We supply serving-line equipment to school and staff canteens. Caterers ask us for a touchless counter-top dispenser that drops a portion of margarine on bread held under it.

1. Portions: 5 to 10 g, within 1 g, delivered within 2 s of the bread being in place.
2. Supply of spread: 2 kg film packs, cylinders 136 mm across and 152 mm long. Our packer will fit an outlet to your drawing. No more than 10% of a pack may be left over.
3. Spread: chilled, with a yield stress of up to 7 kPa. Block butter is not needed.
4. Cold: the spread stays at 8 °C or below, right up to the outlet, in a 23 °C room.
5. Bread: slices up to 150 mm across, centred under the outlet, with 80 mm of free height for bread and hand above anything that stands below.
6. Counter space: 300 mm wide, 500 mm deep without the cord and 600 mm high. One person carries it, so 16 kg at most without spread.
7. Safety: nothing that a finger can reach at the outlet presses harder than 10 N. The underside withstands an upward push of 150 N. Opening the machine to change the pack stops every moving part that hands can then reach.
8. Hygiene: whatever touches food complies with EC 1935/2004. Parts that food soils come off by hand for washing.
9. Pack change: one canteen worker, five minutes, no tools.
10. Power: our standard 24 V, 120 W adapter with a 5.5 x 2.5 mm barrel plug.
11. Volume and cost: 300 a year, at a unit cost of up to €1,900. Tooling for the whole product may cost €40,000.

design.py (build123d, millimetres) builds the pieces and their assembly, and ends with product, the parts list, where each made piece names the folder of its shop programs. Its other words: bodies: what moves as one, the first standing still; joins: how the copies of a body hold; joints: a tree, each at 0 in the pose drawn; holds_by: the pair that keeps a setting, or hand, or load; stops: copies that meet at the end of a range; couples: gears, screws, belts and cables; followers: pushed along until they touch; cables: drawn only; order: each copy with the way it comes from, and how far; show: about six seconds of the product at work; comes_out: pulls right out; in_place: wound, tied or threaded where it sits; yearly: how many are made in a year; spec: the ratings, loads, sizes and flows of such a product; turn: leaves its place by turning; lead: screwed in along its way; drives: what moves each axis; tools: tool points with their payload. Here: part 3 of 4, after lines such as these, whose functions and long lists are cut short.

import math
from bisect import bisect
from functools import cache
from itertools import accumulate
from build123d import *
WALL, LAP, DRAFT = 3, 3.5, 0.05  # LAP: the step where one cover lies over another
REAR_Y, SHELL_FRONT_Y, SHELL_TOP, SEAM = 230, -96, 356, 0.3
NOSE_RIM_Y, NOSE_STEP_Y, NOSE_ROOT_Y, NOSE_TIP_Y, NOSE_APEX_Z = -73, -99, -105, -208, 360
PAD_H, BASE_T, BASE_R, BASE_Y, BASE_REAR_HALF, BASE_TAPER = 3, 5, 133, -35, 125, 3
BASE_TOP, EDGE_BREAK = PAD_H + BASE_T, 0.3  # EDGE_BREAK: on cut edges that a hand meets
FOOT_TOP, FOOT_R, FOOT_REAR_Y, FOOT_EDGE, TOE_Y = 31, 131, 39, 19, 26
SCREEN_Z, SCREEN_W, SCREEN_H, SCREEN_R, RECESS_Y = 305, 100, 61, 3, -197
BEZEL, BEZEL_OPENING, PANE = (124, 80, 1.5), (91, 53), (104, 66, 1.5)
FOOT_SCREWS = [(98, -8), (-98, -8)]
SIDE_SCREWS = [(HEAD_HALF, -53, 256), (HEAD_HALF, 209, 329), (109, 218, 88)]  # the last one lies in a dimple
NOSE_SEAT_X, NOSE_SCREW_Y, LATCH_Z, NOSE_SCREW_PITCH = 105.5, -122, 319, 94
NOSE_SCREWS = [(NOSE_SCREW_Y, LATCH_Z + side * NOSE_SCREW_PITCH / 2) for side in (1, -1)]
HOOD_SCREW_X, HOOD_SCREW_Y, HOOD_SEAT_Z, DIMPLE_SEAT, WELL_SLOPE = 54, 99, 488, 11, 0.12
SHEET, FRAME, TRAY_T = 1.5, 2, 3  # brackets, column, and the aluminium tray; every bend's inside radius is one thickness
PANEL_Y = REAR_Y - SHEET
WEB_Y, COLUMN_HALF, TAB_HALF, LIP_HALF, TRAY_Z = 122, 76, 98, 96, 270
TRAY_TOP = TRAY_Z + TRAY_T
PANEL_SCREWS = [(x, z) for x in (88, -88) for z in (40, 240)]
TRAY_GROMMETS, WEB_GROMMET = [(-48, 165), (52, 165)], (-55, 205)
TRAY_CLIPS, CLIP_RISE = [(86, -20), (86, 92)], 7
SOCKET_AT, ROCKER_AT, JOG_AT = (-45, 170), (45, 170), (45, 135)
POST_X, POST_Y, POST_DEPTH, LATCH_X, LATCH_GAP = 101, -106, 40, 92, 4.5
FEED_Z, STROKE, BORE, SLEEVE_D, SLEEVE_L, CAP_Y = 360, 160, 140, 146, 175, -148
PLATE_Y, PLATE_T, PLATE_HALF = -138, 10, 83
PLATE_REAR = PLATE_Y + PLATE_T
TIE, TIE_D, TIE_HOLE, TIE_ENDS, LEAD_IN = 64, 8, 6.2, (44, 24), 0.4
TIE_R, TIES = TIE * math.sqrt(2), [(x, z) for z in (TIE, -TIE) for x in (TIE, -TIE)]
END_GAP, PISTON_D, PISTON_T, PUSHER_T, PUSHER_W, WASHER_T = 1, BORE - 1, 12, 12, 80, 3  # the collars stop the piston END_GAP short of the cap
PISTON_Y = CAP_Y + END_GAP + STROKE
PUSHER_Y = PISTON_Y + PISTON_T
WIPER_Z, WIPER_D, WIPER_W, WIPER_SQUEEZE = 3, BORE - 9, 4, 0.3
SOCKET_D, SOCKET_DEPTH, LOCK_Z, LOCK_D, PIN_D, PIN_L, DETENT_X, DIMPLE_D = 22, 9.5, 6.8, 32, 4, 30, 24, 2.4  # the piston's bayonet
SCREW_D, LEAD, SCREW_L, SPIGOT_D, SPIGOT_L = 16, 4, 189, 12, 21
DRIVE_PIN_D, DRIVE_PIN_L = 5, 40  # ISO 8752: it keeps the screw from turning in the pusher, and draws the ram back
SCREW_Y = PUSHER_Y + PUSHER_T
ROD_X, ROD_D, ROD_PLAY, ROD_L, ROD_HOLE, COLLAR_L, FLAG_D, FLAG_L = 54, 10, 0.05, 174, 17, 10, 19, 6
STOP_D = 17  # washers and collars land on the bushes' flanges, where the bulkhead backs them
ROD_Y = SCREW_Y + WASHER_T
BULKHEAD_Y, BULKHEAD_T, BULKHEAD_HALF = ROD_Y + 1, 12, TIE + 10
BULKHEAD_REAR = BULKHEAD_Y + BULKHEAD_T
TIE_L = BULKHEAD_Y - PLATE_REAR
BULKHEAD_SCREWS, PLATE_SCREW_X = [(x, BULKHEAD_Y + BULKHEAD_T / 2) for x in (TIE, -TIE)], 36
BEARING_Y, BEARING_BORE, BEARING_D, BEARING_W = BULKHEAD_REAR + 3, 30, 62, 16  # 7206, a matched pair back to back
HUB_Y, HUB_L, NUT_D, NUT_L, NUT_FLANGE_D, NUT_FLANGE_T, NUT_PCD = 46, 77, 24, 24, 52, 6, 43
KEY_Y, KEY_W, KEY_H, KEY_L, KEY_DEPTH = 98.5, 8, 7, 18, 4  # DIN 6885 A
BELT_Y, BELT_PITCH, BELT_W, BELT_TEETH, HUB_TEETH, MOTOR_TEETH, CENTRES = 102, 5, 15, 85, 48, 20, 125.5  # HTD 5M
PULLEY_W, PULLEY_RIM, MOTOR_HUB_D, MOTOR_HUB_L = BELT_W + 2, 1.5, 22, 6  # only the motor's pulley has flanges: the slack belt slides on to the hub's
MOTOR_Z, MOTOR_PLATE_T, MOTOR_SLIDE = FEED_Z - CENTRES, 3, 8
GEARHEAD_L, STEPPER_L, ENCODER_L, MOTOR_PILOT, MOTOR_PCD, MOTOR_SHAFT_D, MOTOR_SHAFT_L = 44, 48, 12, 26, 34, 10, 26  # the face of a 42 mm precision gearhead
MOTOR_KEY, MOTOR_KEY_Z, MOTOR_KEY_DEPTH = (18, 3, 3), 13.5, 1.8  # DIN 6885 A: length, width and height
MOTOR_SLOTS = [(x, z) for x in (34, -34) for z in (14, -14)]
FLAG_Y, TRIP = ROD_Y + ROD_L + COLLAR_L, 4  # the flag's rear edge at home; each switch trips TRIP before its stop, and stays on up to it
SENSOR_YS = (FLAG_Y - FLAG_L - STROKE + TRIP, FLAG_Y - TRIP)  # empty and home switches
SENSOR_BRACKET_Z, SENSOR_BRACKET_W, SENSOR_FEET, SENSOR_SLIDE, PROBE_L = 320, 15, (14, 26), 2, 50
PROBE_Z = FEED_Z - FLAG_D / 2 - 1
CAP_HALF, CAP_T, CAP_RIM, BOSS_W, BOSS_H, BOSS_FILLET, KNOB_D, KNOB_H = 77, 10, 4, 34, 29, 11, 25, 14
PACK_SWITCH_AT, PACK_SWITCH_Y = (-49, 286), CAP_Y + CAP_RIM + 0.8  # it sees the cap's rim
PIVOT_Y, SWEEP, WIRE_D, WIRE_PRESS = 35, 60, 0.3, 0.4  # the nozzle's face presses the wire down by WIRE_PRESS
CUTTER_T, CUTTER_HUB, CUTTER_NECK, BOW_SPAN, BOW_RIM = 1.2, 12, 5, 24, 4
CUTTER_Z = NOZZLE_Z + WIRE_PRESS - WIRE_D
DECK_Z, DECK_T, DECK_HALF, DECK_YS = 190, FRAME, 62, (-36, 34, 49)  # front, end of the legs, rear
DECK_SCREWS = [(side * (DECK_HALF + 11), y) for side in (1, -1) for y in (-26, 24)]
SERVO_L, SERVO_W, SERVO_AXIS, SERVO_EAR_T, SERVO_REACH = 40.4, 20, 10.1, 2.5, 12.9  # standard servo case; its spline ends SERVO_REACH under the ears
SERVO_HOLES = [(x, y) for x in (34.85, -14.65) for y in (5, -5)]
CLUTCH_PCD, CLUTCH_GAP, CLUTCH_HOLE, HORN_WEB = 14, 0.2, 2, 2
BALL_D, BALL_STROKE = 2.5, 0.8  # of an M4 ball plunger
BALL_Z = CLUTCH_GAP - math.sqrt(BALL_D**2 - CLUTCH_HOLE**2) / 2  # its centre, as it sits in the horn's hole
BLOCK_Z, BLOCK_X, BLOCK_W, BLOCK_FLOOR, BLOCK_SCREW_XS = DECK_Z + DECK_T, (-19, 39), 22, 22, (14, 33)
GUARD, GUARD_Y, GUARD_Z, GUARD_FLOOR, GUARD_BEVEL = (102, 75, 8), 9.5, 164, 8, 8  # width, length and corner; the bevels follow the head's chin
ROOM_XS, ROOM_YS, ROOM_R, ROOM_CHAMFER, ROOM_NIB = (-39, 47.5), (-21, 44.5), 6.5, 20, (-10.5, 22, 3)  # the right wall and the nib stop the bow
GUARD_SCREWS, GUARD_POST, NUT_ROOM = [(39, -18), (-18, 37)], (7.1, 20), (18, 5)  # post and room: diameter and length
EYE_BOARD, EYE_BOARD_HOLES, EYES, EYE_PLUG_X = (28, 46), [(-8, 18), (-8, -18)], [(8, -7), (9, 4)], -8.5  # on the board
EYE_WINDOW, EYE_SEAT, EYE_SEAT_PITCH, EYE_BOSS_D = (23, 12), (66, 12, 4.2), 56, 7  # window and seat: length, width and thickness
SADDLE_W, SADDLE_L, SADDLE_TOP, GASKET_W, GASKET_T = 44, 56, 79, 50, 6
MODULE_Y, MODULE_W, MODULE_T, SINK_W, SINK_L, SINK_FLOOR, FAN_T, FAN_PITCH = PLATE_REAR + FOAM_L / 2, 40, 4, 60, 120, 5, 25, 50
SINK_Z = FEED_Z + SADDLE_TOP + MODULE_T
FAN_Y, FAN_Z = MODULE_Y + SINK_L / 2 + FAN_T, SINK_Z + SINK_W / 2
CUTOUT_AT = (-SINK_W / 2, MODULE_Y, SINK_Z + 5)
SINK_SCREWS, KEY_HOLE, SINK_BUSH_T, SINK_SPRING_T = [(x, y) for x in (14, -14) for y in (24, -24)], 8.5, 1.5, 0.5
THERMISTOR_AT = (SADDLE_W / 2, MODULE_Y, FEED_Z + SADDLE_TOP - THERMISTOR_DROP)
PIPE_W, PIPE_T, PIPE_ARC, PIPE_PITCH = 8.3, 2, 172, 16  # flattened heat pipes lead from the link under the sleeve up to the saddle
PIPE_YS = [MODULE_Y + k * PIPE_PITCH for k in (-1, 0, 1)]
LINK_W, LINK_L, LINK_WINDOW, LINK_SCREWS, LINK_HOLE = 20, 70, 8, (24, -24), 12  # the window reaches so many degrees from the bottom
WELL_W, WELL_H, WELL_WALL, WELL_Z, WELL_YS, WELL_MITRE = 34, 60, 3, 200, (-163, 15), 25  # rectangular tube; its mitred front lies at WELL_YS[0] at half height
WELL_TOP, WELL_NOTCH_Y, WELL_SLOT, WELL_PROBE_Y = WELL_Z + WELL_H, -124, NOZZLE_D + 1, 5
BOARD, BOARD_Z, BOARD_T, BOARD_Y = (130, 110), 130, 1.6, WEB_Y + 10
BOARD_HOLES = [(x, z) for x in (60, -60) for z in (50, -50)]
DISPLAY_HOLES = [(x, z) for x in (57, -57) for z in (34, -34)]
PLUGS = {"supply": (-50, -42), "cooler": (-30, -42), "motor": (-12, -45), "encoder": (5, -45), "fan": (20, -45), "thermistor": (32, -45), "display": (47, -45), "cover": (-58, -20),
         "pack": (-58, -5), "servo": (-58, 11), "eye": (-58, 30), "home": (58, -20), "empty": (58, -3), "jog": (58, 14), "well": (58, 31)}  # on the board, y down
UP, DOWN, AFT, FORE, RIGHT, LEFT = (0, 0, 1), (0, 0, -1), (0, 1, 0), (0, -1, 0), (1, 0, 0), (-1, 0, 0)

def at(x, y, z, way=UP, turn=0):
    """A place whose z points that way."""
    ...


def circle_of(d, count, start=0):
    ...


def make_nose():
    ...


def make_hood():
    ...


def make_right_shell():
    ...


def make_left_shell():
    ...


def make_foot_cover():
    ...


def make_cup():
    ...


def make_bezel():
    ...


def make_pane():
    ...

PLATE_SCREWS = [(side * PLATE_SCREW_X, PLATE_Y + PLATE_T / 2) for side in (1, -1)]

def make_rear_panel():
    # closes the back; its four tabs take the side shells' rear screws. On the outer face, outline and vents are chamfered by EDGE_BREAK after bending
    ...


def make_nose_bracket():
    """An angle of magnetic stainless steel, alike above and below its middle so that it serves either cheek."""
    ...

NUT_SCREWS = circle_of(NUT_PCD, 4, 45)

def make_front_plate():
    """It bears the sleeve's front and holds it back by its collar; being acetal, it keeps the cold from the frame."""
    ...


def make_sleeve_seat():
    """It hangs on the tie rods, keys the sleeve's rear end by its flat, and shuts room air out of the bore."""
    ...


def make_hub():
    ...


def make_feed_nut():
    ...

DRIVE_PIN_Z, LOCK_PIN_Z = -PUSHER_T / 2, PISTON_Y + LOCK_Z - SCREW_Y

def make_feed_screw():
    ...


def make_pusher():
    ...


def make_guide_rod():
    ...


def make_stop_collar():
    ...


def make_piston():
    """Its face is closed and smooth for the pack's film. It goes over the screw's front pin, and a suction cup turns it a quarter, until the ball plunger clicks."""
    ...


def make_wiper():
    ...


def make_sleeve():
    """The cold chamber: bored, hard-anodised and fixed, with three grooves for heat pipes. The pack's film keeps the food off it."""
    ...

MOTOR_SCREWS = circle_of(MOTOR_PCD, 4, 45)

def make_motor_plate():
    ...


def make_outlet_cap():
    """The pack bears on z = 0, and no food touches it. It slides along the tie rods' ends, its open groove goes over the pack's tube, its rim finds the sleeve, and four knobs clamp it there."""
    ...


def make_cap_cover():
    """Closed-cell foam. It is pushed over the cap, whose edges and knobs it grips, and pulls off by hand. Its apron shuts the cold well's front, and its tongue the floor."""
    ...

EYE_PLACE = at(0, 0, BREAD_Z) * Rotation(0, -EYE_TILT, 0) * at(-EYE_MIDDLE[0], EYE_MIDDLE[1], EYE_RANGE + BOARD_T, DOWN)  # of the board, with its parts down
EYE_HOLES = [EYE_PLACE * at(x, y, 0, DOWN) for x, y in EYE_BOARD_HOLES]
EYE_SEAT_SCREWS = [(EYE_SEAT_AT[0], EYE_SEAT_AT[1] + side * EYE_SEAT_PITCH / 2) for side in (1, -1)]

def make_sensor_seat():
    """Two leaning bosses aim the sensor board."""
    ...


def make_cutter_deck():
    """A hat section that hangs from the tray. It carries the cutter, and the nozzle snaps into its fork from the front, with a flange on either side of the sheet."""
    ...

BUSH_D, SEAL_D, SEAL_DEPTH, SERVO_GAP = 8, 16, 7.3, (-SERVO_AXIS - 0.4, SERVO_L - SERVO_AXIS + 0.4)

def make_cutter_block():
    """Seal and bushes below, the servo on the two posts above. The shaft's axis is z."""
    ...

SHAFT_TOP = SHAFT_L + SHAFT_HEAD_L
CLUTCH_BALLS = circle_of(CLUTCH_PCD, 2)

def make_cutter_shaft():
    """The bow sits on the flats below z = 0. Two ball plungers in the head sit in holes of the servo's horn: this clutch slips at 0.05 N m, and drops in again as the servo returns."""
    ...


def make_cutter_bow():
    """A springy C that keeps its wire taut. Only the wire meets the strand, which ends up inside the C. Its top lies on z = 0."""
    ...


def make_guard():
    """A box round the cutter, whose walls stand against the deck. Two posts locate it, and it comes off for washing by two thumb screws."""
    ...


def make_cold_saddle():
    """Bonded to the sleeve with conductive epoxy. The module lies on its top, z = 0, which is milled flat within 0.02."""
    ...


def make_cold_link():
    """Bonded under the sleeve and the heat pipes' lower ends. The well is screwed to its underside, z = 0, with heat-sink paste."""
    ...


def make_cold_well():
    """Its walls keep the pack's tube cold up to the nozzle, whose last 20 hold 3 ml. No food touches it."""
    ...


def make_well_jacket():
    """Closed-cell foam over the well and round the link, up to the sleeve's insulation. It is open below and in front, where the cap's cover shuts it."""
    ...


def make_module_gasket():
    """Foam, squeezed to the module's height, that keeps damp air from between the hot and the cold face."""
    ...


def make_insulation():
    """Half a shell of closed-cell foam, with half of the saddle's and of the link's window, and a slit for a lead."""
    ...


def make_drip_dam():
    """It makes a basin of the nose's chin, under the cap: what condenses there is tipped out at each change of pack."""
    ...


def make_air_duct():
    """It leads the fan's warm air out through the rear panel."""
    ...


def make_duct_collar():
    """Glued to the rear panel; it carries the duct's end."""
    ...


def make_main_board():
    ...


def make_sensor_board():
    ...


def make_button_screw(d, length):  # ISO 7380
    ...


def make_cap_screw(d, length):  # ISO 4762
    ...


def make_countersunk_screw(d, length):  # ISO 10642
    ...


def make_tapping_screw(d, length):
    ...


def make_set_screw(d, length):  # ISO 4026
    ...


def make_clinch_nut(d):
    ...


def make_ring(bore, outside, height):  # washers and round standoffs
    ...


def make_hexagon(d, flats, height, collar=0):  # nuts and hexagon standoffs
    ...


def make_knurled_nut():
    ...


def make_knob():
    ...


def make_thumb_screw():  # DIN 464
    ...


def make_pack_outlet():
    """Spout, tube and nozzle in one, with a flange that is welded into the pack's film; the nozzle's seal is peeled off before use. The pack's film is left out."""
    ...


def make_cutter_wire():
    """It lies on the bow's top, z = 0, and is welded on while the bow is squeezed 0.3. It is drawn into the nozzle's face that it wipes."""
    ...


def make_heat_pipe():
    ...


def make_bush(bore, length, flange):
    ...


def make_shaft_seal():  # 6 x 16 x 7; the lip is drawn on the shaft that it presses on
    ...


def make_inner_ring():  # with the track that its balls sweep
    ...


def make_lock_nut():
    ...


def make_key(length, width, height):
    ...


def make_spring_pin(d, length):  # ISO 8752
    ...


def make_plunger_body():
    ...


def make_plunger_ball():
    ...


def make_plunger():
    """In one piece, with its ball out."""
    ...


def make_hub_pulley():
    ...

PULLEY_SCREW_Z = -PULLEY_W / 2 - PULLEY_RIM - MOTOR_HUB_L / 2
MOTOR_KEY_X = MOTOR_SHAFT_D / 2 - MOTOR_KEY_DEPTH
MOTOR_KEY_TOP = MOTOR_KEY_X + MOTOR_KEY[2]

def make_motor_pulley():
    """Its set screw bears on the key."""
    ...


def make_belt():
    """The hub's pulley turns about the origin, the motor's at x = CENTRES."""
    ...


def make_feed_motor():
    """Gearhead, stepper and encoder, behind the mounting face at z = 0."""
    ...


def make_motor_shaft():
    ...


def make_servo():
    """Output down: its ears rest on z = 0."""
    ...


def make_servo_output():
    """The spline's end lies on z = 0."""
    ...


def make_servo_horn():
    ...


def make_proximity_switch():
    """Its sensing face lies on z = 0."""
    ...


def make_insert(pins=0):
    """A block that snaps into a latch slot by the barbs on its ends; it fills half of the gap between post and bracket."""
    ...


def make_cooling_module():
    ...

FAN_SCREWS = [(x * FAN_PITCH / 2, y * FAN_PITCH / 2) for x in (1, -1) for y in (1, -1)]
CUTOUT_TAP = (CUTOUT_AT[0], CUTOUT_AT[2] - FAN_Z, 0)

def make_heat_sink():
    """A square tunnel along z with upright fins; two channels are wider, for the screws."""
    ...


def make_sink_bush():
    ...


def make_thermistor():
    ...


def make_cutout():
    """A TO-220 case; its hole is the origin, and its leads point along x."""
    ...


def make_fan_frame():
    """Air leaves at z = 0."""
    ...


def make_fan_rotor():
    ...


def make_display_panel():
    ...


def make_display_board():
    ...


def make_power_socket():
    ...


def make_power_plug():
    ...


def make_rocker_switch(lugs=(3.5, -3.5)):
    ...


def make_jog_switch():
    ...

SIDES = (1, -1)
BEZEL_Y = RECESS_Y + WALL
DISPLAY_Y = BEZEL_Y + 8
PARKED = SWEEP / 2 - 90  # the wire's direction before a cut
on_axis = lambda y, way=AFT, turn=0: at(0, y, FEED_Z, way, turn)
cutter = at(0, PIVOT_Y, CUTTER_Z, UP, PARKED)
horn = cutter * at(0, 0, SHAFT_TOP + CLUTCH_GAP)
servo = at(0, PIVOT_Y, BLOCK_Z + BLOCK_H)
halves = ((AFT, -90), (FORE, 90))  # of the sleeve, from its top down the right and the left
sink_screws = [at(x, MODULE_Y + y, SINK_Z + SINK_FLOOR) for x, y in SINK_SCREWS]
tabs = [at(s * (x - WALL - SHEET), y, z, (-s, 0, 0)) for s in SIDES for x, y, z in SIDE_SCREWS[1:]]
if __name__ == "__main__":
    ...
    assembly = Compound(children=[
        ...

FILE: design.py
        *[at(s * HOOD_SCREW_X, HOOD_SCREW_Y, HOOD_SEAT_Z - WALL - SHEET, DOWN) * make_clinch_nut(4) for s in SIDES],  # Bridge nut
        *[at(x, BULKHEAD_REAR, FEED_Z + z, AFT) * make_ring(6.4, 12, 1.6) for x, z in TIES[2:]],  # Tie washer
        *[at(x, BULKHEAD_REAR + (SHEET if z > 0 else 1.6), FEED_Z + z, AFT) * make_hexagon(6, 10, 5.2, 1.8) for x, z in TIES],  # Tie nut
        on_axis(BULKHEAD_Y, FORE) * make_sleeve_seat(),  # Sleeve seat-1
        on_axis(PLATE_REAR, FORE) * make_front_plate(),  # Front plate-1
        *[at(x, PLATE_Y, FEED_Z + z, FORE) * make_ring(6.4, 12, 1.6) for x, z in TIES],  # Plate washer
        *[at(x, PLATE_Y - 1.6, FEED_Z + z, FORE) * make_hexagon(6, 10, 3) for x, z in TIES],  # Plate nut
        at(PACK_SWITCH_AT[0], PACK_SWITCH_Y, PACK_SWITCH_AT[1], FORE) * make_proximity_switch(),  # Pack switch-1
        at(PACK_SWITCH_AT[0], PLATE_Y, PACK_SWITCH_AT[1], FORE) * make_hexagon(8, 13, 4),  # Switch nut-5
        *[at(x, y, TRAY_Z, DOWN) * make_cap_screw(5, 12) for x, y in BULKHEAD_SCREWS],  # Bulkhead screw
        *[at(x, y, TRAY_Z, DOWN) * make_button_screw(4, 12) for x, y in PLATE_SCREWS],  # Front plate screw
        # hub
        on_axis(HUB_Y) * make_hub(),  # Hub-1
        *[on_axis(BEARING_Y + k * BEARING_W) * make_inner_ring() for k in (0, 1)],  # Bearing inner ring
        on_axis(HUB_Y) * make_feed_nut(),  # Feed nut-1
        *[at(x, HUB_Y - NUT_FLANGE_T, FEED_Z + z, FORE) * make_button_screw(4, 12) for x, z in NUT_SCREWS],  # Nut screw
        at(BEARING_BORE / 2 - KEY_DEPTH, KEY_Y, FEED_Z, RIGHT) * make_key(KEY_L, KEY_W, KEY_H),  # Key-1
        on_axis(BELT_Y) * make_hub_pulley(),  # Hub pulley-1
        on_axis(BELT_Y + PULLEY_W / 2) * make_lock_nut(),  # Lock nut-1
        # motor and belt
        at(0, WEB_Y, MOTOR_Z, FORE) * make_motor_plate(),  # Motor plate-1
        at(0, WEB_Y, MOTOR_Z, FORE) * make_feed_motor(),  # Feed motor-1
        at(0, WEB_Y, MOTOR_Z, FORE) * make_motor_shaft(),  # Motor shaft-1
        *[at(x, WEB_Y - MOTOR_PLATE_T, MOTOR_Z + z, FORE) * make_cap_screw(4, 10) for x, z in MOTOR_SCREWS],  # Motor screw
        *[at(x, WEB_Y - MOTOR_PLATE_T, MOTOR_Z + z, FORE) * make_cap_screw(4, 8) for x, z in MOTOR_SLOTS],  # Tension screw
        at(MOTOR_KEY_X, WEB_Y - MOTOR_KEY_Z, MOTOR_Z, RIGHT) * make_key(*MOTOR_KEY),  # Motor key-1
        at(0, BELT_Y, MOTOR_Z, FORE) * make_motor_pulley(),  # Motor pulley-1
        at(MOTOR_KEY_TOP + 5, BELT_Y - PULLEY_SCREW_Z, MOTOR_Z, RIGHT) * make_set_screw(4, 5),  # Pulley set screw-1
        on_axis(BELT_Y, AFT, 90) * make_belt(),  # Belt-1
        # ram
        on_axis(SCREW_Y) * make_feed_screw(),  # Feed screw-1
        on_axis(PUSHER_Y) * make_pusher(),  # Pusher-1
        at(0, SCREW_Y + DRIVE_PIN_Z, FEED_Z, UP, 90) * make_spring_pin(DRIVE_PIN_D, DRIVE_PIN_L),  # Drive pin-1
        at(0, SCREW_Y + LOCK_PIN_Z, FEED_Z) * make_spring_pin(PIN_D, PIN_L),  # Spring pin-1
        at(DETENT_X, PUSHER_Y + 0.05, FEED_Z, FORE) * make_plunger(),  # Ball plunger-1
        *[at(s * ROD_X, SCREW_Y, FEED_Z, AFT) * make_ring(6.4, STOP_D, WASHER_T) for s in SIDES],  # Stop washer
        *[at(s * ROD_X, ROD_Y, FEED_Z, AFT) * make_guide_rod() for s in SIDES],  # Guide rod
        *[at(s * ROD_X, PUSHER_Y, FEED_Z, FORE) * make_countersunk_screw(6, 25) for s in SIDES],  # Rod screw
        *[at(s * ROD_X, ROD_Y + ROD_L, FEED_Z, AFT) * make_stop_collar() for s in SIDES],  # Stop collar
        *[at(s * ROD_X, FLAG_Y, FEED_Z, AFT) * make_countersunk_screw(6, 20) for s in SIDES],  # Collar screw
        on_axis(PISTON_Y) * make_piston(),  # Piston-1
        on_axis(PISTON_Y + WIPER_Z) * make_wiper(),  # Wiper-1
        # chamber and outlet
        on_axis(CAP_Y) * make_sleeve(),  # Sleeve-1
        on_axis(CAP_Y, FORE) * make_outlet_cap(),  # Outlet cap-1
        Location() * make_pack_outlet(),  # Pack outlet-1
        *[at(x, CAP_Y - CAP_T, FEED_Z + z, FORE) * make_knob() for x, z in TIES],  # Cap nut
        on_axis(CAP_Y, FORE) * make_cap_cover(),  # Cap cover-1
        # cutter
        Location() * make_cutter_deck(),  # Cutter deck-1
        *[at(x, y, TRAY_Z - DECK_T, DOWN) * make_button_screw(4, 8) for x, y in DECK_SCREWS],  # Deck screw
        *[at(x, y, BLOCK_Z, DOWN) * make_ring(4, *GUARD_POST) for x, y in GUARD_SCREWS],  # Guard standoff
        *[at(x, y, DECK_Z) * make_ring(3, 4.2, 6) for x, y in EYE_SEAT_SCREWS],  # Sensor standoff
        at(0, PIVOT_Y, BLOCK_Z) * make_cutter_block(),  # Cutter block-1
        *[at(x, PIVOT_Y, DECK_Z, DOWN) * make_button_screw(4, 10) for x in BLOCK_SCREW_XS],  # Block screw
        *[at(0, PIVOT_Y, BLOCK_Z + z, way) * make_bush(6, 6, 12) for z, way in ((SEAL_DEPTH + 1, DOWN), (BLOCK_FLOOR, UP))],  # Shaft bush
        at(0, PIVOT_Y, BLOCK_Z + 7, DOWN) * make_shaft_seal(),  # Shaft seal-1
        servo * make_servo(),  # Servo-1
        horn * at(0, 0, HORN_WEB) * make_servo_output(),  # Servo output-1
        horn * make_servo_horn(),  # Servo horn-1
        horn * at(0, 0, 0, DOWN) * make_button_screw(3, 6),  # Horn screw-1
        *[servo * at(x, y, SERVO_EAR_T) * make_button_screw(3, 10) for x, y in SERVO_HOLES],  # Servo screw
        cutter * make_cutter_shaft(),  # Cutter shaft-1
        *[cutter * at(x, y, SHAFT_TOP) * make_plunger_body() for x, y in CLUTCH_BALLS],  # Clutch plunger
        *[cutter * at(x, y, SHAFT_TOP + BALL_Z) * make_plunger_ball() for x, y in CLUTCH_BALLS],  # Clutch ball
        cutter * make_cutter_bow(),  # Cutter bow-1
        cutter * make_cutter_wire(),  # Cutter wire-1
        cutter * at(0, 0, -CUTTER_T, DOWN) * make_knurled_nut(),  # Cutter nut-1
        at(0, 0, GUARD_Z) * make_guard(),  # Guard-1
        *[at(x, y, GUARD_Z, DOWN) * make_thumb_screw() for x, y in GUARD_SCREWS],  # Guard screw
        Location() * make_sensor_seat(),  # Sensor seat-1
        *[at(x, y, BLOCK_Z + EYE_SEAT[2]) * make_button_screw(3, 6) for x, y in EYE_SEAT_SCREWS],  # Seat screw
        EYE_PLACE * make_sensor_board(),  # Sensor board-1

        *[hole * make_tapping_screw(2.9, 9.5) for hole in EYE_HOLES],  # Sensor screw
        # cooler
        at(0, MODULE_Y, FEED_Z + SADDLE_TOP) * make_cold_saddle(),  # Cold saddle-1
        *[on_axis(y, way, turn + 90 - PIPE_ARC / 2) * make_heat_pipe() for way, turn in halves for y in PIPE_YS],  # Heat pipe
        at(0, MODULE_Y, WELL_TOP) * make_cold_link(),  # Cold link-1
        *[on_axis(MODULE_Y, way, turn) * make_insulation() for way, turn in halves],  # Insulation
        Location() * make_well_jacket(),  # Well jacket-1
        Location() * make_cold_well(),  # Cold well-1
        *[at(0, MODULE_Y + y, WELL_TOP - WELL_WALL, DOWN) * make_button_screw(4, 12) for y in LINK_SCREWS],  # Well screw
        at(0, MODULE_Y, FEED_Z + SADDLE_TOP) * make_cooling_module(),  # Cooling module-1
        at(0, MODULE_Y, FEED_Z + SADDLE_TOP - (GASKET_T - MODULE_T) / 2) * make_module_gasket(),  # Module gasket-1
        at(0, MODULE_Y, FAN_Z, FORE) * make_heat_sink(),  # Heat sink-1
        *[place * make_sink_bush() for place in sink_screws],  # Sink bush
        *[place * at(0, 0, SINK_BUSH_T) * make_ring(3.2, 8, SINK_SPRING_T) for place in sink_screws],  # Sink spring
        *[place * at(0, 0, SINK_BUSH_T + SINK_SPRING_T) * make_cap_screw(3, 16) for place in sink_screws],  # Sink screw
        at(0, FAN_Y, FAN_Z, FORE) * make_fan_frame(),  # Fan frame-1
        at(0, FAN_Y - 3.4, FAN_Z, FORE) * make_fan_rotor(),  # Fan rotor-1
        *[at(x, FAN_Y, FAN_Z + z, AFT) * make_cap_screw(4, 35) for x, z in FAN_SCREWS],  # Fan screw
        at(0, FAN_Y, FAN_Z, AFT) * make_air_duct(),  # Air duct-1
        at(0, PANEL_Y, FAN_Z, FORE) * make_duct_collar(),  # Duct collar-1
        at(*CUTOUT_AT, LEFT) * make_cutout(),  # Thermal cut-out-1
        at(*CUTOUT_AT, LEFT) * at(0, 0, 1.3) * make_button_screw(3, 6),  # Cut-out screw-1
        at(*THERMISTOR_AT, RIGHT) * make_thermistor(),  # Thermistor-1
        at(0, WELL_PROBE_Y, WELL_TOP) * make_thermistor(),  # Thermistor-2
        # electrics
        at(0, BOARD_Y, BOARD_Z, AFT) * make_main_board(),  # Main board-1
        *[at(x, BOARD_Y + BOARD_T, BOARD_Z + z, AFT) * make_button_screw(3, 6) for x, z in BOARD_HOLES],  # Board screw
        Location() * make_rear_panel(),  # Rear panel-1
        *[place * make_clinch_nut(5) for place in tabs],  # Panel nut
        *[at(x, REAR_Y, z, AFT) * make_button_screw(4, 8) for x, z in PANEL_SCREWS],  # Panel screw
        at(SOCKET_AT[0], REAR_Y, SOCKET_AT[1], AFT) * make_power_socket(),  # Power socket-1
        at(SOCKET_AT[0], PANEL_Y, SOCKET_AT[1], FORE) * make_hexagon(12, 14, 4.3),  # Socket nut-1
        at(SOCKET_AT[0], REAR_Y + 2, SOCKET_AT[1], AFT) * make_power_plug(),  # Power plug-1
        at(ROCKER_AT[0], REAR_Y, ROCKER_AT[1], AFT) * make_rocker_switch(),  # Rocker switch-1
        at(JOG_AT[0], REAR_Y, JOG_AT[1], AFT) * make_jog_switch(),  # Jog switch-1
        # covers
        Location() * make_right_shell(),  # Right shell-1
        Location() * make_left_shell(),  # Left shell-1
        *[at(s * x, y, z, (s, 0, 0)) * make_button_screw(5, 10) for s in SIDES for x, y, z in SIDE_SCREWS],  # Shell screw
        Location() * make_hood(),  # Hood-1
        *[at(s * HOOD_SCREW_X, HOOD_SCREW_Y, HOOD_SEAT_Z) * make_button_screw(4, 10) for s in SIDES],  # Hood screw
        *[at(x, y, BASE_TOP) * make_hexagon(5, 8, FOOT_TOP - WALL - BASE_TOP) for x, y in FOOT_SCREWS],  # Foot standoff
        *[at(x, y, PAD_H, DOWN) * make_countersunk_screw(5, 12) for x, y in FOOT_SCREWS],  # Standoff screw
        Location() * make_foot_cover(),  # Foot cover-1
        *[at(x, y, FOOT_TOP) * make_button_screw(5, 10) for x, y in FOOT_SCREWS],  # Foot screw
        at(0, 0, FOOT_TOP) * make_cup(),  # Cup-1
        # nose
        Location() * make_nose(),  # Nose-1
        at(0, NOSE_ROOT_Y, 0, FORE) * make_drip_dam(),  # Drip dam-1
        *[Location((0, 0, LATCH_Z), (0, turn, 0)) * make_nose_bracket() for turn in (0, 180)],  # Nose bracket
        *[at(s * (NOSE_SEAT_X - WALL - SHEET), y, z, (-s, 0, 0)) * make_clinch_nut(5) for s in SIDES for y, z in NOSE_SCREWS],  # Nose nut
        *[at(s * NOSE_SEAT_X, y, z, (s, 0, 0)) * make_button_screw(5, 8) for s in SIDES for y, z in NOSE_SCREWS],  # Nose screw
        at(LATCH_X, POST_Y - LATCH_GAP, LATCH_Z, AFT) * make_insert(-0.3),  # Contact pads-1
        at(-LATCH_X, POST_Y - LATCH_GAP, LATCH_Z, AFT) * make_insert(),  # Switch magnet-1
        at(0, BEZEL_Y, SCREEN_Z, AFT) * make_bezel(),  # Bezel-1
        *[at(x, BEZEL_Y, SCREEN_Z + z, AFT) * make_ring(3, 4.2, 8) for x, z in DISPLAY_HOLES],  # Display standoff
        at(0, BEZEL_Y + BEZEL[2], SCREEN_Z, AFT) * make_pane(),  # Pane-1
        at(0, DISPLAY_Y, SCREEN_Z, AFT) * make_display_panel(),  # Display panel-1
        at(0, DISPLAY_Y, SCREEN_Z, AFT) * make_display_board(),  # Display board-1
        *[at(x, DISPLAY_Y + BOARD_T, SCREEN_Z + z, AFT) * make_button_screw(3, 6) for x, z in DISPLAY_HOLES],  # Display screw
    ])


# ======== The product

STAINLESS, ALUMINIUM, ACETAL = ("stainless steel 304", "stainless steel"), ("aluminium 6061-T6", "aluminium"), ("acetal (POM)", "white plastic")
TURNED, PLATE, WHITE = ("stainless steel 303", "stainless steel"), ("aluminium 5052-H32", "aluminium"), ("ABS", "#f4f4f0 plastic")
MADE = {
    WHITE: ["Nose", "Hood", "Right shell", "Left shell"],
    ("ABS", "#f0c000 plastic"): ["Foot cover"],
    ("PP", "#f0c000 plastic"): ["Cup"],
    ("PC", "clear"): ["Pane"],
    ("stainless steel 430", "stainless steel"): ["Nose bracket"],
    PLATE: ["Base plate", "Rear panel", "Tray"],
    STAINLESS: ["Bezel", "Column", "Hood bridge", "Latch post", "Switch bracket", "Motor plate", "Cutter deck"],
    ("stainless spring steel 301", "stainless steel"): ["Cutter bow"],
    TURNED: ["Guide pin", "Tie rod", "Hub", "Feed screw", "Guide rod", "Stop collar", "Cutter shaft"],
    ALUMINIUM: ["Bulkhead", "Bearing housing", "Cutter block", "Pusher", "Sleeve", "Cold saddle", "Cold link", "Outlet cap"],
    ("aluminium 6063-T6", "aluminium"): ["Cold well"],
    ("phosphor bronze", "bronze"): ["Feed nut"],
    ACETAL: ["Piston", "Front plate", "Sleeve seat"],
    ("PA12", "black plastic"): ["Sensor seat"],
    ("acetal (POM)", "black plastic"): ["Guard"],
    ("PP", "grey plastic"): ["Air duct"],
    ("silicone", "blue rubber"): ["Wiper"],
    ("foam", "black foam"): ["Insulation", "Duct collar", "Module gasket", "Cap cover", "Well jacket"],
    ("rubber EPDM", "black rubber"): ["Drip dam"],
    ("FR4", "green plastic"): ["Main board", "Sensor board"],
}
# What is clinched into stainless sheet must be harder than it: these are of the kind for sheet up to HRB 88
HARDENED = ["Column foot nut", "Column top nut", "Column lip nut", "Column web nut", "Bridge nut", "Nose nut", "Board standoff", "Display standoff", "Sensor standoff", "Guard standoff"]
# Thread locker holds every screw of the hub, ram, motor, pulley and cutter, the ball plungers, the front plate's nuts and the latch posts' pins and magnets
STANDARD = {
    "FOOT 20x3": ["Pad"],
    "CLINCH M4": ["Column lip nut", "Column web nut", "Tray nut", "Deck nut", "Bridge nut"],
    "CLINCH M5": ["Tray edge nut", "Panel nut", "Nose nut"],
    "CLINCH M6": ["Column foot nut", "Column top nut"],
    "STANDOFF M3x6": ["Sensor standoff"],
    "STANDOFF M3x8": ["Display standoff"],
    "STANDOFF M3x10": ["Board standoff"],
    "STANDOFF M4x20": ["Guard standoff"],
    "ISO7380 M3x6": ["Pin screw", "Seat screw", "Horn screw", "Cut-out screw", "Board screw", "Display screw"],
    "ISO7380 M3x10": ["Servo screw"],
    "ISO7380 M4x8": ["Bracket screw", "Deck screw", "Panel screw"],
    "ISO7380 M4x10": ["Block screw", "Hood screw"],
    "ISO7380 M4x12": ["Nut screw", "Front plate screw", "Well screw"],
    "ISO7380 M5x8": ["Nose screw"],
    "ISO7380 M5x10": ["Shell screw", "Foot screw"],
    "ISO7380 M6x10": ["Tray screw"],
    "ISO4762 M3x16": ["Sink screw"],
    "ISO4762 M4x8": ["Tension screw"],
    "ISO4762 M4x10": ["Motor screw"],
    "ISO4762 M4x16": ["Housing screw"],
    "ISO4762 M4x35": ["Fan screw"],
    "ISO4762 M5x12": ["Bulkhead screw"],
    "ISO10642 M5x12": ["Standoff screw"],
    "ISO10642 M6x12": ["Column screw"],
    "ISO10642 M6x20": ["Collar screw"],
    "ISO10642 M6x25": ["Rod screw"],
    "ISO4026 M4x5": ["Pulley set screw"],
    "TAPPING 2.9x9.5": ["Sensor screw"],
    "ISO4032 M3": ["Magnet nut"],
    "ISO4035 M6": ["Plate nut"],
    "ISO4035 M8x1": ["Switch nut"],
    "ISO7040 M6": ["Tie nut"],
    "ISO7089 M6": ["Tie washer", "Plate washer"],
    "SWITCH rocker": ["Rocker switch"],
}


def thread(male, d, pitch, start, end):
    return {"male": male, "d": d, "pitch": pitch, "from": list(start), "to": list(end)}


def unit(name, material, finish, grams, *threads, **more):
    return {"bought": name, "material": material, "finish": finish, "grams": grams, **({"threads": list(threads)} if threads else {}), **more}


GEARMOTOR = "NEMA 17 stepper 0.55 N m, 2 A, with 20:1 precision planetary gearbox and magnetic encoder, keyed shaft 10, 12 N m, 600 N radial"
SERVO, FAN = "programmable digital servo, standard case, metal gears, 6 V, 1 N m, 0.15 s per 60 deg", "ball-bearing fan 60 x 25, 24 V 4 W"
BEARING, DISPLAY = "angular contact ball bearing 7206 B, sealed, 30 x 62 x 16", "4.3 inch serial colour display module, 5 V 1.2 W"
SOCKET, PROBE = "DC power jack 5.5 x 2.5 with M12 bush, 24 V 5 A", "inductive proximity switch M8 x 50, 3 mm, NPN, 24 V"
PLUNGER = "ball plunger M4 x 9, slot, stainless, with light spring to order, 1.7 to 3.8 N"
UNITS = {
    "Feed motor": unit(GEARMOTOR, "steel", "black steel", 740, *[thread(False, 4, 0.7, (x, y, 0), (x, y, -9)) for x, y in MOTOR_SCREWS]),
    "Motor shaft": unit(GEARMOTOR, "steel", "steel", 27),
    "Motor key": unit("parallel key DIN 6885 A 3 x 3 x 18", "steel C45", "steel", 1.2),
    "Motor pulley": unit("timing pulley HTD 5M, 20 teeth, 15 mm belt, two flanges, bore 10, keyway", "aluminium 6061", "aluminium", 37, thread(False, 4, 0.7, (MOTOR_KEY_TOP, 0, PULLEY_SCREW_Z), (MOTOR_HUB_D / 2, 0, PULLEY_SCREW_Z))),
    "Hub pulley": unit("timing pulley HTD 5M, 48 teeth, 15 mm belt, no flanges, bore 30, keyway", "aluminium 6061", "aluminium", 164),
    "Belt": unit("timing belt round-tooth 5 mm, 15 wide, endless, 425 long, 85 teeth", "rubber", "black rubber", 21, flexible=True),
    "Bearing inner ring": unit(BEARING, "bearing steel", "steel", 105),
    "Bearing outer ring": unit(BEARING, "bearing steel", "steel", 95),
    "Circlip": unit("bore circlip DIN 472 62 x 2", "spring steel", "black steel", 11, flexible=True),
    "Key": unit("parallel key DIN 6885 A 8 x 7 x 18", "steel C45", "steel", 7),
    "Lock nut": unit("self-locking shaft nut GUK M30 x 1.5", "steel", "zinc steel", 55, thread(False, BEARING_BORE, 1.5, (0, 0, 0), (0, 0, 10.7))),
    "Rod bush": unit("flanged plain bush 10 x 12 x 7, flange 18, plastic", "filled pa6 with solid lubricant", "dark grey plastic", 0.56),
    "Shaft bush": unit("flanged plain bush 6 x 8 x 6, flange 12, plastic", "filled pa6 with solid lubricant", "dark grey plastic", 0.27),
    "Shaft seal": unit("rotary shaft seal 6 x 16 x 7, type A, nbr", "rubber NBR", "black rubber", 1.8),
    "Pack outlet": unit("weld-in outlet tube of the throw-away 2 kg film pack", "HDPE", "white plastic", 23, prop=True),
    "Cutter wire": unit("cutting wire 0.3, hard-drawn stainless steel 302, cut to length", "stainless spring steel", "stainless steel", 0.02, flexible=True),
    "Heat pipe": unit("heat pipe 6 x 220, sintered wick, methanol, flattened to 2 and bent to order", "copper", "copper", 16),
    "Cap nut": unit("knurled knob 25 x 14 with M6 through bush", "pa6, glass-filled, with a stainless bush", "black plastic", 11, thread(False, 6, 1, (0, 0, 0), (0, 0, KNOB_H))),
    "Cutter nut": unit("knurled thumb nut M4, 16 x 9, with nylon locking insert, stainless", "stainless steel", "stainless steel", 7, thread(False, 4, 0.7, (0, 0, 0), (0, 0, 9.2))),
    "Guard screw": unit("knurled thumb screw DIN 464 M4 x 16, stainless", "stainless steel", "stainless steel", 9.4, thread(True, 4, 0.7, (0, 0, 0), (0, 0, -16))),
    "Cable clip": unit("self-adhesive cable tie mount 12 x 12, with its tie", "pa6", "white plastic", 0.5),
    "Spring pin": unit("slotted spring pin ISO 8752 4 x 30, stainless", "stainless spring steel", "stainless steel", 1.8),
    "Drive pin": unit("slotted spring pin ISO 8752 5 x 40, heavy duty, martensitic stainless, 17.54 kN", "stainless spring steel", "stainless steel", 3.7),
    "Ball plunger": unit("ball plunger M4 x 9, stainless", "stainless steel", "stainless steel", 0.6, thread(True, 4, 0.7, (0, 0, 0), (0, 0, -9))),
    "Clutch plunger": unit(PLUNGER, "stainless steel", "stainless steel", 0.67, thread(True, 4, 0.7, (0, 0, 0), (0, 0, -9))),
    "Clutch ball": unit(PLUNGER, "hardened stainless steel", "stainless steel", 0.06),
    "Stop washer": unit("heavy washer DIN 7349 6.4 x 17 x 3, stainless", "stainless steel", "stainless steel", 4.6),
    "Servo": unit(SERVO, "pa6, glass-filled", "black plastic", 53.8),
    "Servo output": unit(SERVO, "brass", "brass", 1.2, thread(False, 3, 0.5, (0, 0, 0), (0, 0, 6))),
    "Servo horn": unit("servo disc horn 20, 25-tooth spline, four holes 2 on 14", "aluminium 7075, anodised", "aluminium", 2.3),
    "Jog switch": unit("rocker switch 21 x 15, snap-in, changeover, springs back to off, 24 V 1 A", "pa6", "black plastic", 4),
    "Travel switch": unit(PROBE, "brass, nickel-plated", "nickel", 12, thread(True, 8, 1, (0, 0, 0), (0, 0, -PROBE_L))),
    "Pack switch": unit(PROBE, "brass, nickel-plated", "nickel", 12, thread(True, 8, 1, (0, 0, 0), (0, 0, -PROBE_L))),
    "Pot magnet": unit("neodymium pot magnet 10 x 4.5 with stud M3, 25 N", "steel, neodymium", "nickel", 3, thread(True, 3, 0.5, (0, 0, 0), (0, 0, -7))),  # about 15 N on the bracket's thin sheet
    "Spring contacts": unit("spring contact connector, 4 pins, 2.54 pitch, 2 A, panel snap-in", "pbt, gold-plated brass", "black plastic", 1.2),
    "Contact pads": unit("contact pad connector, 4 pads, 2.54 pitch, 2 A, panel snap-in", "pbt, gold-plated brass", "black plastic", 1),
    "Cover switch": unit("reed switch, panel snap-in, normally open, 24 V 0.5 A", "pa6", "black plastic", 1),
    "Switch magnet": unit("actuating magnet for reed switch, panel snap-in", "pa6, neodymium", "black plastic", 1.5),
    "Cooling module": unit("thermoelectric module 40 x 40 x 4, 24 V 60 W, sealed", "alumina, bismuth telluride", "white ceramic", 23),
    "Heat sink": unit("fan-tunnel heat sink 60 x 60 x 120, base milled flat, drilled and tapped to order", "aluminium 6063", "aluminium", 436,
                      *[thread(False, 4, 0.7, (x, y, -SINK_L / 2), (x, y, 13 - SINK_L / 2)) for x, y in FAN_SCREWS], thread(False, 3, 0.5, CUTOUT_TAP, (CUTOUT_TAP[0] + 7.5, *CUTOUT_TAP[1:]))),
    "Sink bush": unit("insulating shoulder bush for M3, 3.1 x 4.8 x 4, flange 8 x 1.5", "pps, glass-filled", "black plastic", 0.17),
    "Sink spring": unit("disc spring 8 x 3.2 x 0.4, 0.6 high, stainless", "stainless spring steel", "stainless steel", 0.14),  # pressed to 0.5, the four hold the module with about 500 N
    "Thermal cut-out": unit("bimetal thermostat TO-220, opens at 70 C, 24 V 3 A", "copper, epoxy", "black plastic", 2),
    "Thermistor": unit("NTC thermistor 10k in a probe 3 x 10", "stainless steel, epoxy", "stainless steel", 0.4),
    "Fan frame": unit(FAN, "pbt, glass-filled", "black plastic", 37.7),
    "Fan rotor": unit(FAN, "pbt, glass-filled, on a steel ring magnet", "dark grey plastic", 26),
    "Display panel": unit(DISPLAY, "glass", "#5b7f9b glass", 50),
    "Display board": unit(DISPLAY, "FR4", "green plastic", 35),
    "Power socket": unit(SOCKET, "pa6, glass-filled", "black plastic", 2.6, thread(True, 12, 1, (0, 0, -14), (0, 0, 0))),
    "Socket nut": unit(SOCKET, "brass, nickel-plated", "nickel", 2.1, thread(False, 12, 1, (0, 0, 0), (0, 0, 4.3))),
    "Power plug": unit("DC barrel plug 5.5 x 2.5 on the cord of a 24 V 120 W adapter", "pvc, brass", "white plastic", 6),
    "Grommet": unit("rubber grommet for a 20 mm hole, 20 x 15, 2 mm panel", "rubber", "black rubber", 1.6, flexible=True),
    "Cable bush": unit("snap bushing for a 20 mm hole, bore 17, 3 mm panel", "pa6", "black plastic", 1.2),
    "Foot standoff": unit("hexagon spacer M5 x 20, tapped through, stainless", "stainless steel", "stainless steel", 6, thread(False, 5, 0.8, (0, 0, 0), (0, 0, 20))),
}
pieces = {name: {"folder": name.lower().replace(" ", "_"), "material": material, "finish": finish} for (material, finish), names in MADE.items() for name in names}
pieces |= {name: {"bought": size, **({"finish": "stainless steel"} if size.startswith(("ISO", "DIN")) else {})} for size, names in STANDARD.items() for name in names} | UNITS
for name in HARDENED:
    pieces[name] |= {"material": "hardened stainless steel", "finish": "stainless steel"}
pieces["Tie rod"]["threads"] = [thread(True, 6, 1, (0, 0, -TIE_ENDS[0]), (0, 0, -3)), thread(True, 6, 1, (0, 0, TIE_L + 3), (0, 0, TIE_L + TIE_ENDS[1]))]


def copies(name, last=1, first=1):
    return [f"{name}-{k}" for k in range(first, last + 1)]


def joined(how, host, name, last=1, first=1):
    return [[copy, host, how] for copy in copies(name, last, first)]


def put(way, travel, name, last=1, first=1):
    return {"put": [name] if name[0] == "@" else copies(name, last, first), "from": list(way), "travel": travel}


def group(name, first, *steps):
    return {"group": name, "steps": [{"put": first}, *steps]}


def cable(d, colour, *points, on="frame"):
    ways = [(Vector(points[min(k + 1, len(points) - 1)]) - Vector(points[max(k - 1, 0)])).normalized() for k in range(len(points))]
    return {"d": d, "finish": f"{colour} rubber", "through": [[on, [round(c, 1) for c in p], [round(c, 2) for c in w]] for p, w in zip(points, ways)]}


def plug(name, reach=16):
    """The last two points of a cable that ends on the main board."""
    x, y = PLUGS[name]
    return [(x, BOARD_Y + BOARD_T + out, BOARD_Z - y) for out in (reach + 7, 7)]


def drop(side, dx, dy):
    """Down through one of the tray's bushes, at this place in its bore."""
    return [(TRAY_GROMMETS[side][0] + dx, TRAY_GROMMETS[side][1] + dy, TRAY_Z + dz) for dz in (12, -14)]


def through_web(dx, dz):
    return [(WEB_GROMMET[0] + dx, WEB_Y + dy, WEB_GROMMET[1] + dz) for dy in (-14, 14)]


def down_bulkhead(side, dx, dy):
    """From over the upper tie rod, down through the clip on the bulkhead's edge, at this place in its loop."""
    x, y = BULKHEAD_HALF + CLIP_RISE + dx, BULKHEAD_Y + BULKHEAD_T / 2 + dy
    return [(side * px, py, pz) for px, py, pz in ((66, y - 15, 440), (x + 2, y - 12, 420), (x + 2, y - 3, 390), (x, y, FEED_Z + 8), (x, y, FEED_Z - 8), (x + 3, y + 6, 322), (x + 4, y + 20, 290))]


def along_tray(side, clip, dx, dz):
    """Aft through one of the tray's clips, at this place in its loop."""
    return [(side * (TRAY_CLIPS[clip][0] + dx), TRAY_CLIPS[clip][1] + dy, TRAY_TOP + CLIP_RISE + dz) for dy in (-10, 10)]


CUTOUT_LEADS = [(CUTOUT_AT[0] - 2.6, CUTOUT_AT[1] + 18, CUTOUT_AT[2] + z) for z in (2.5, -2.5)]
MODULE_LEADS = [(x, MODULE_Y + MODULE_W / 2, SINK_Z - MODULE_T / 2) for x in (-18, 18)]
SOCKET_LUGS = [(SOCKET_AT[0], REAR_Y - 18, SOCKET_AT[1] + z) for z in (3.5, -3.5)]
ROCKER_LUGS = [(ROCKER_AT[0] + x, REAR_Y - 16.5, ROCKER_AT[1]) for x in (-3.5, 3.5)]
JOG_LUGS = (JOG_AT[0], REAR_Y - 16.5, JOG_AT[1])
EYE_BACK = [round(c, 4) for c in Plane(EYE_HOLES[0]).z_dir]
SUPPLY_AT, STEPPER_END = plug("supply")[1], WEB_Y + GEARHEAD_L + STEPPER_L
BALL_PRESSED, BALLS_AT = BALL_STROKE - BALL_D / 2 - BALL_Z, [(x, PIVOT_Y + y) for x, y in circle_of(CLUTCH_PCD, 2, PARKED)]
NIB = Vector(ROOM_NIB[0] - ROOM_NIB[2], ROOM_NIB[1] + ROOM_NIB[2] - PIVOT_Y)  # its centre, from the pivot
SLIP = [round(math.degrees(angle), 1) for angle in (math.acos((ROOM_XS[1] - BOW_SPAN / 2 - BOW_RIM) / PIVOT_Y) + math.radians(PARKED + SWEEP / 2),  # the bow's back meets the wall,
                                                    math.radians(PARKED) - math.atan2(NIB.Y, NIB.X) - math.asin((CUTTER_NECK / 2 + ROOM_NIB[2]) / NIB.length))]  # its neck the nib

product = {
    "name": "Touchless spread dispenser",
    "yearly": 300,
    "pieces": pieces,
    # The pack goes in with the cap off: its tube slides into the cold well until the nozzle snaps into the deck, which leaves the spout in line with the cap's groove.
    # Guard, cutter bow and piston come out by hand for washing; they are listed with the bodies that carry them, simplified. For the piston, the jog switch runs the ram to the sleeve's mouth
    "bodies": {
        "frame": ["Base plate-1"],
        "ram": ["Feed screw-1", "Pusher-1", "Piston-1", "Wiper-1", "Ball plunger-1", "Drive pin-1", "Spring pin-1", *[c for name in ("Stop washer", "Guide rod", "Rod screw", "Stop collar", "Collar screw") for c in copies(name, 2)]],
        "hub": ["Hub-1", "Feed nut-1", "Key-1", "Hub pulley-1", "Lock nut-1", *copies("Bearing inner ring", 2), *copies("Nut screw", 4)],
        "motor shaft": ["Motor shaft-1", "Motor key-1", "Motor pulley-1", "Pulley set screw-1"],
        "fan": ["Fan rotor-1"],
        "cutter": ["Servo output-1", "Servo horn-1", "Horn screw-1"],
        "bow": ["Cutter shaft-1", *copies("Clutch plunger", 2), "Cutter bow-1", "Cutter wire-1", "Cutter nut-1"],
        **{f"ball {k}": [f"Clutch ball-{k}"] for k in (1, 2)},
        "nose": ["Nose-1", "Drip dam-1", "Contact pads-1", "Switch magnet-1", "Bezel-1", "Pane-1", "Display panel-1", "Display board-1", *copies("Nose bracket", 2),
                 *[c for name in ("Nose nut", "Nose screw", "Display standoff", "Display screw") for c in copies(name, 4)]],
    },
    "joins": [
        *joined("glue", "Base plate-1", "Pad", 4),
        *[j for name in ("Column foot nut", "Column top nut", "Column lip nut", "Column web nut", "Board standoff") for j in joined("press", "Column-1", name, 4)],
        *joined("press", "Tray-1", "Tray nut", 8), *joined("press", "Tray-1", "Deck nut", 4), *joined("press", "Tray-1", "Tray edge nut", 2), *joined("snap", "Tray-1", "Cable bush", 2),
        *joined("press", "Hood bridge-1", "Bridge nut", 2), *joined("press", "Rear panel-1", "Panel nut", 4), *joined("press", "Bezel-1", "Display standoff", 4),
        *joined("press", "Nose bracket-1", "Nose nut", 2), *joined("press", "Nose bracket-2", "Nose nut", 4, 3),
        *joined("press", "Cutter deck-1", "Guard standoff", 2), *joined("press", "Cutter deck-1", "Sensor standoff", 2),
        ["Spring contacts-1", "Latch post-1", "snap"], ["Cover switch-1", "Latch post-2", "snap"], ["Contact pads-1", "Nose bracket-1", "snap"], ["Switch magnet-1", "Nose bracket-2", "snap"],
        *joined("press", "Bulkhead-1", "Rod bush", 4), *joined("press", "Cutter block-1", "Shaft bush", 2), ["Shaft seal-1", "Cutter block-1", "press"],
        *joined("press", "Hub-1", "Bearing inner ring", 2), ["Drive pin-1", "Feed screw-1", "press"], ["Spring pin-1", "Feed screw-1", "press"],
        ["Cutter wire-1", "Cutter bow-1", "weld"], ["Pack outlet-1", "Cutter deck-1", "snap"],
        ["Cap cover-1", "Outlet cap-1", "press"],  # it grips by its own give, and comes off by hand
        *joined("glue", "Sleeve-1", "Heat pipe", 6), ["Cold link-1", "Sleeve-1", "glue"], ["Well jacket-1", "Cold well-1", "glue"], ["Thermistor-2", "Cold well-1", "glue"],
        *joined("glue", "Sleeve-1", "Insulation", 2), ["Cold saddle-1", "Sleeve-1", "glue"], ["Thermistor-1", "Cold saddle-1", "glue"], ["Duct collar-1", "Rear panel-1", "glue"], ["Drip dam-1", "Nose-1", "glue"],
        *joined("glue", "Tray-1", "Cable clip", 4), *joined("glue", "Bulkhead-1", "Cable clip", 6, 5),
        ["Rocker switch-1", "Rear panel-1", "snap"], ["Jog switch-1", "Rear panel-1", "snap"],
        ["Power plug-1", "Power socket-1", "press"],  # the socket's contact spring holds the plug, and it pulls out by hand
        ["Pane-1", "Bezel-1", "glue"], ["Bezel-1", "Nose-1", "glue"], ["Cup-1", "Foot cover-1", "rests"],
    ],
    "joints": [
        {"name": "feed", "type": "slide", "on": "frame", "moves": "ram", "at": [0, SCREW_Y, FEED_Z], "axis": FORE, "range": [0, STROKE]},
        {"name": "feed nut", "type": "hinge", "on": "frame", "moves": "hub", "at": [0, BEARING_Y + BEARING_W, FEED_Z], "axis": AFT},
        {"name": "feed motor", "type": "hinge", "on": "frame", "moves": "motor shaft", "at": [0, WEB_Y, MOTOR_Z], "axis": AFT},
        {"name": "cutter", "type": "hinge", "on": "frame", "moves": "cutter", "at": [0, PIVOT_Y, CUTTER_Z], "axis": DOWN, "range": [0, SWEEP]},
        # Whatever the servo does, wire and bow press on a fingertip at the outlet with under 9 N: then the clutch slips. The guard's walls end its slip
        {"name": "clutch", "type": "hinge", "on": "cutter", "moves": "bow", "at": [0, PIVOT_Y, CUTTER_Z], "axis": DOWN, "range": SLIP, "holds_by": ["Clutch ball-1", "Servo horn-1"]},
        *[{"name": f"ball {k}", "type": "slide", "on": "bow", "moves": f"ball {k}", "at": [*BALLS_AT[k - 1], CUTTER_Z + SHAFT_TOP], "axis": DOWN, "range": [-BALL_PRESSED, BALL_STROKE - BALL_PRESSED]} for k in (1, 2)],
        {"name": "fan", "type": "hinge", "on": "frame", "moves": "fan", "at": [0, FAN_Y, FAN_Z], "axis": AFT},
        # The nose tips about its pins, 70 below the magnets: they hold it with about 2 N m against 0.45 of its weight
        {"name": "nose", "type": "slide", "on": "frame", "moves": "nose", "at": [0, POST_Y, LATCH_Z], "axis": FORE, "range": [0, 130], "comes_out": True, "holds_by": ["Pot magnet-1", "Nose bracket-1"]},
    ],
    "stops": [{"joint": "feed", "at": 0, "between": ["Stop washer-1", "Rod bush-1"]}, {"joint": "feed", "at": STROKE, "between": ["Stop collar-1", "Rod bush-3"]},
              *[{"joint": "clutch", "at": end, "between": ["Cutter bow-1", "Guard-1"]} for end in SLIP],
              {"joint": "nose", "at": 0, "between": ["Nose bracket-1", "Guide pin-1"]}],
    "followers": [{"joint": f"ball {k}", "between": [f"Clutch ball-{k}", "Servo horn-1"], "toward": -1} for k in (1, 2)],
    # The feed thread runs in food-grade NSF H1 grease; with the hood off, more is brushed on the screw's tail, which carries it into the hub
    "couples": [{"follows": "feed nut", "drive": "feed", "ratio": 360 / LEAD, "between": ["Feed nut-1", "Feed screw-1"]},
                {"follows": "feed motor", "drive": "feed nut", "between": ["Motor pulley-1", "Hub pulley-1"], "belt": "Belt-1"}],
    # At 1.5 A rms the motor holds 0.41 N m, and gives 0.33 at the dosing speed of 0.65 mm/s: through 48:1 that is 14 N m at the nut, which takes 1.8 N m for 1000 N.
    # The outlet, 230 of bore 25 and 25 of bore 14, takes 800 N for each kPa of yield stress: a soft spread of 3 kPa needs 3000 N with wiper and film, and 7500 N move one of 8.5 kPa.
    # A stall puts up to 11500 N on the ram, which all of the feed bears; the encoder sees it, and the ram backs off
    "drives": [{"joint": "feed", "by": ["Feed motor-1", "Motor shaft-1"], "rated": 7500, "peak": 9500, "speed": 2},
               {"joint": "cutter", "by": ["Servo-1", "Servo output-1"], "rated": 0.33, "peak": 0.5, "speed": 400}],  # at the horn, ahead of the clutch
    "tools": [{"on": "Piston-1", "at": [0, PISTON_Y, FEED_Z], "payload_kg": 2}],
    # Rails: 24 V 5 A from the adapter, through the socket, the rocker switch and the board's 5 A fuse. From it
    #   24 V drives, 2 A: through a relay whose coil runs through the cover switch, so that taking the nose off cuts both drives
    #   6 V 2.5 A, from the drives' rail: cutter servo.   5 V 2 A: controller, encoder, display, bread sensor and lamp
    # Feed motor, 1.5 A rms a phase: TMC2226 driver, "motor" cable.   Its encoder: counter inputs, "encoder" cable.   Servo: timer output, "servo" cable
    # Cooling module, 2.5 A, behind the heat sink's cut-out, and fan, 0.17 A: a low-side MOSFET each, "cooler" and "fan" cables
    # Thermistors: an analogue input each, "well" and "thermistor" cables. The one over the nozzle is held at 5.5 C, and the saddle's keeps the pack from freezing
    # Home, empty and pack switches, 24 V: pulled-up inputs, a cable each.   Cover switch: relay coil, "cover" cable.   Jog switch, to prime and to draw the ram back: two inputs, "jog" cable
    # Bread sensor and lamp, on a board that is lacquered against damp: I2C and one output, five-core "eye" cable.   Display: serial port, "display" cable, the spring contacts and a cable in the nose
    "cables": [
        cable(5, "white", *[(SOCKET_AT[0] - x, REAR_Y + y, z) for x, y, z in ((0, 34, SOCKET_AT[1]), (10, 54, 170), (40, 60, 161), (66, 62, 137), (101, 66, 113), (144, 70, 102), (207, 74, 94), (255, 80, 50), (285, 95, 6), (315, 120, 2.5))]),
        cable(2.2, "red", SOCKET_LUGS[0], (SOCKET_AT[0] + 10, 198, 174), (ROCKER_AT[0] - 14, 198, 172), ROCKER_LUGS[0]),
        cable(2.2, "red", ROCKER_LUGS[1], (ROCKER_AT[0] - 2, 190, 164), (0, 180, 158), (SUPPLY_AT[0] + 6, 162, 168), (SUPPLY_AT[0] + 2, SUPPLY_AT[1], SUPPLY_AT[2])),
        cable(2.2, "black", SOCKET_LUGS[1], (SOCKET_AT[0] - 3, 190, 165), (SUPPLY_AT[0] - 2, 160, 170), (SUPPLY_AT[0] - 2, SUPPLY_AT[1], SUPPLY_AT[2])),
        cable(4, "black", (0, STEPPER_END - 9, MOTOR_Z - 21), (-2, STEPPER_END - 14, MOTOR_Z - 42), *plug("motor")),
        cable(3, "grey", (0, STEPPER_END + ENCODER_L / 2, MOTOR_Z - 19), (5, STEPPER_END - 4, MOTOR_Z - 44), *plug("encoder")),
        cable(3, "brown", (-SERVO_AXIS, PIVOT_Y, 262), (-26, PIVOT_Y + 8, 259), (-38, 72, 230), *through_web(3, 2), (-50, 162, 188), (-54, 172, 140), *plug("servo")),
        cable(4.2, "grey", *[tuple((EYE_PLACE * at(EYE_PLUG_X, 0, z)).position) for z in (0, -12)], (-56, 16, 231), (-48, 56, 219), *through_web(2, -3), (-58, 160, 190), (-62, 178, 135), *plug("eye")),
        cable(2, "white", *[(x, WELL_PROBE_Y, WELL_TOP + z) for x, z in ((0, 0), (-6, 5.5), (-18, 6), (-28, 6), (-35, 5))], (-46, 22, 258), (-52, 72, 228), *through_web(-3, 0), (-52, 168, 200), (10, 184, 140), (52, 170, 102), *plug("well", 12)),
        cable(3, "black", (PACK_SWITCH_AT[0], PACK_SWITCH_Y + PROBE_L, PACK_SWITCH_AT[1]), (PACK_SWITCH_AT[0] - 3, -78, 283), (-66, -56, 278), *along_tray(-1, 0, -1.8, -1), *along_tray(-1, 1, -2.4, 0.8), (-70, 124, 280), (-44, 146, 292), *drop(0, 3, 2), (-54, 182, 200), (-62, 176, 152), *plug("pack", 12)),
        cable(3, "grey", JOG_LUGS, (JOG_AT[0] + 3, 192, JOG_AT[1] - 4), (56, 170, 120), *plug("jog", 12)),
        cable(3, "black", (ROD_X, SENSOR_YS[0], PROBE_Z - PROBE_L), (ROD_X, SENSOR_YS[0] + 12, 283), (ROD_X, 130, 290), *drop(1, 0, -4), (60, 168, 200), (62, 168, 152), *plug("empty", 14)),
        cable(3, "black", (ROD_X, SENSOR_YS[1], PROBE_Z - PROBE_L), (ROD_X, SENSOR_YS[1] - 12, 284), (ROD_X, 183, 292), *drop(1, 0, 4), (54, 172, 200), (56, 166, 168), *plug("home", 10)),
        cable(3, "grey", (LATCH_X, POST_Y + 6, LATCH_Z), (LATCH_X - 2, POST_Y + 18, LATCH_Z - 2), (79, POST_Y + 32, 305), (79, -52, 286), *along_tray(1, 0, 0, 0), *along_tray(1, 1, 0, -2.4), (76, 128, 286), (66, 150, 293), *drop(1, 4, 0), (50, 162, 205), *plug("display", 12)),
        cable(3, "white", (-LATCH_X, POST_Y + 6, LATCH_Z), (2 - LATCH_X, POST_Y + 18, LATCH_Z - 2), (-79, POST_Y + 32, 305), (-81, -52, 287), *along_tray(-1, 0, 1.8, 1), *along_tray(-1, 1, 0.6, -2.4), (-76, 128, 286), (-63, 150, 293), *drop(0, -4, 0), (-64, 174, 205), (-62, 170, 165), *plug("cover", 12)),
        cable(2, "red", CUTOUT_LEADS[0], (-36, -14, 453), (-46, 14, 451), *down_bulkhead(-1, 0, 0), *along_tray(-1, 1, 1.4, 2.6), (-72, 126, 292), (-54, 150, 298), *drop(0, 0, -4), (-38, 162, 210), *plug("cooler", 12)),
        cable(2, "red", CUTOUT_LEADS[1], (-37, -20, 445), (-41, -8, 442), (-34, 0, 440.5), (-26, -6, 441), (-20, -20, SINK_Z - MODULE_T / 2), MODULE_LEADS[0]),
        cable(2, "black", MODULE_LEADS[1], (20, -20, SINK_Z - MODULE_T / 2), (28, -4, 440.5), (42, 16, 441), *down_bulkhead(1, -2, 0), *along_tray(1, 1, -2.6, 1), (68, 124, 292), (52, 146, 298), *drop(1, -1, 0), (20, 170, 206), (-22, 166, 200), *plug("cooler", 12)),
        cable(2, "white", THERMISTOR_AT, (36, MODULE_Y, THERMISTOR_AT[2] + 1), (45, MODULE_Y + 10, 440), (50, 8, 446), *down_bulkhead(1, 1.4, -2), *along_tray(1, 1, 0, 2.6), (72, 126, 296), (50, 148, 303), *drop(1, -4, -2), (36, 160, 210), *plug("thermistor", 12)),
        cable(2, "black", (SINK_W / 2 - 0.5, FAN_Y - 8, FAN_Z - 14), (40, FAN_Y - 3, FAN_Z - 17), *down_bulkhead(1, 1.4, 2), *along_tray(1, 1, 2.6, 1), (74, 130, 298), (50, 154, 305), *drop(1, -4, 2), (28, 166, 208), *plug("fan", 12)),
        cable(3, "grey", (LATCH_X, POST_Y - LATCH_GAP - 6, LATCH_Z), (91, -148, LATCH_Z + 2), (85, -174, LATCH_Z + 1), (57, DISPLAY_Y + 3.5, SCREEN_Z + 14), on="nose"),
    ],
    "order": [
        {"put": ["Base plate-1"]}, put(DOWN, 5, "Pad", 4), put(UP, 10, "Foot standoff", 2), put(DOWN, 15, "Standoff screw", 2),

        group("column", ["Column-1"], put(UP, 5, "Column foot nut", 4), put(DOWN, 5, "Column top nut", 4), put(FORE, 5, "Column lip nut", 4), put(AFT, 5, "Column web nut", 4), put(FORE, 12, "Board standoff", 4), put(FORE, 6, "Grommet")),
        put(UP, 20, "@column"), put(DOWN, 15, "Column screw", 4),
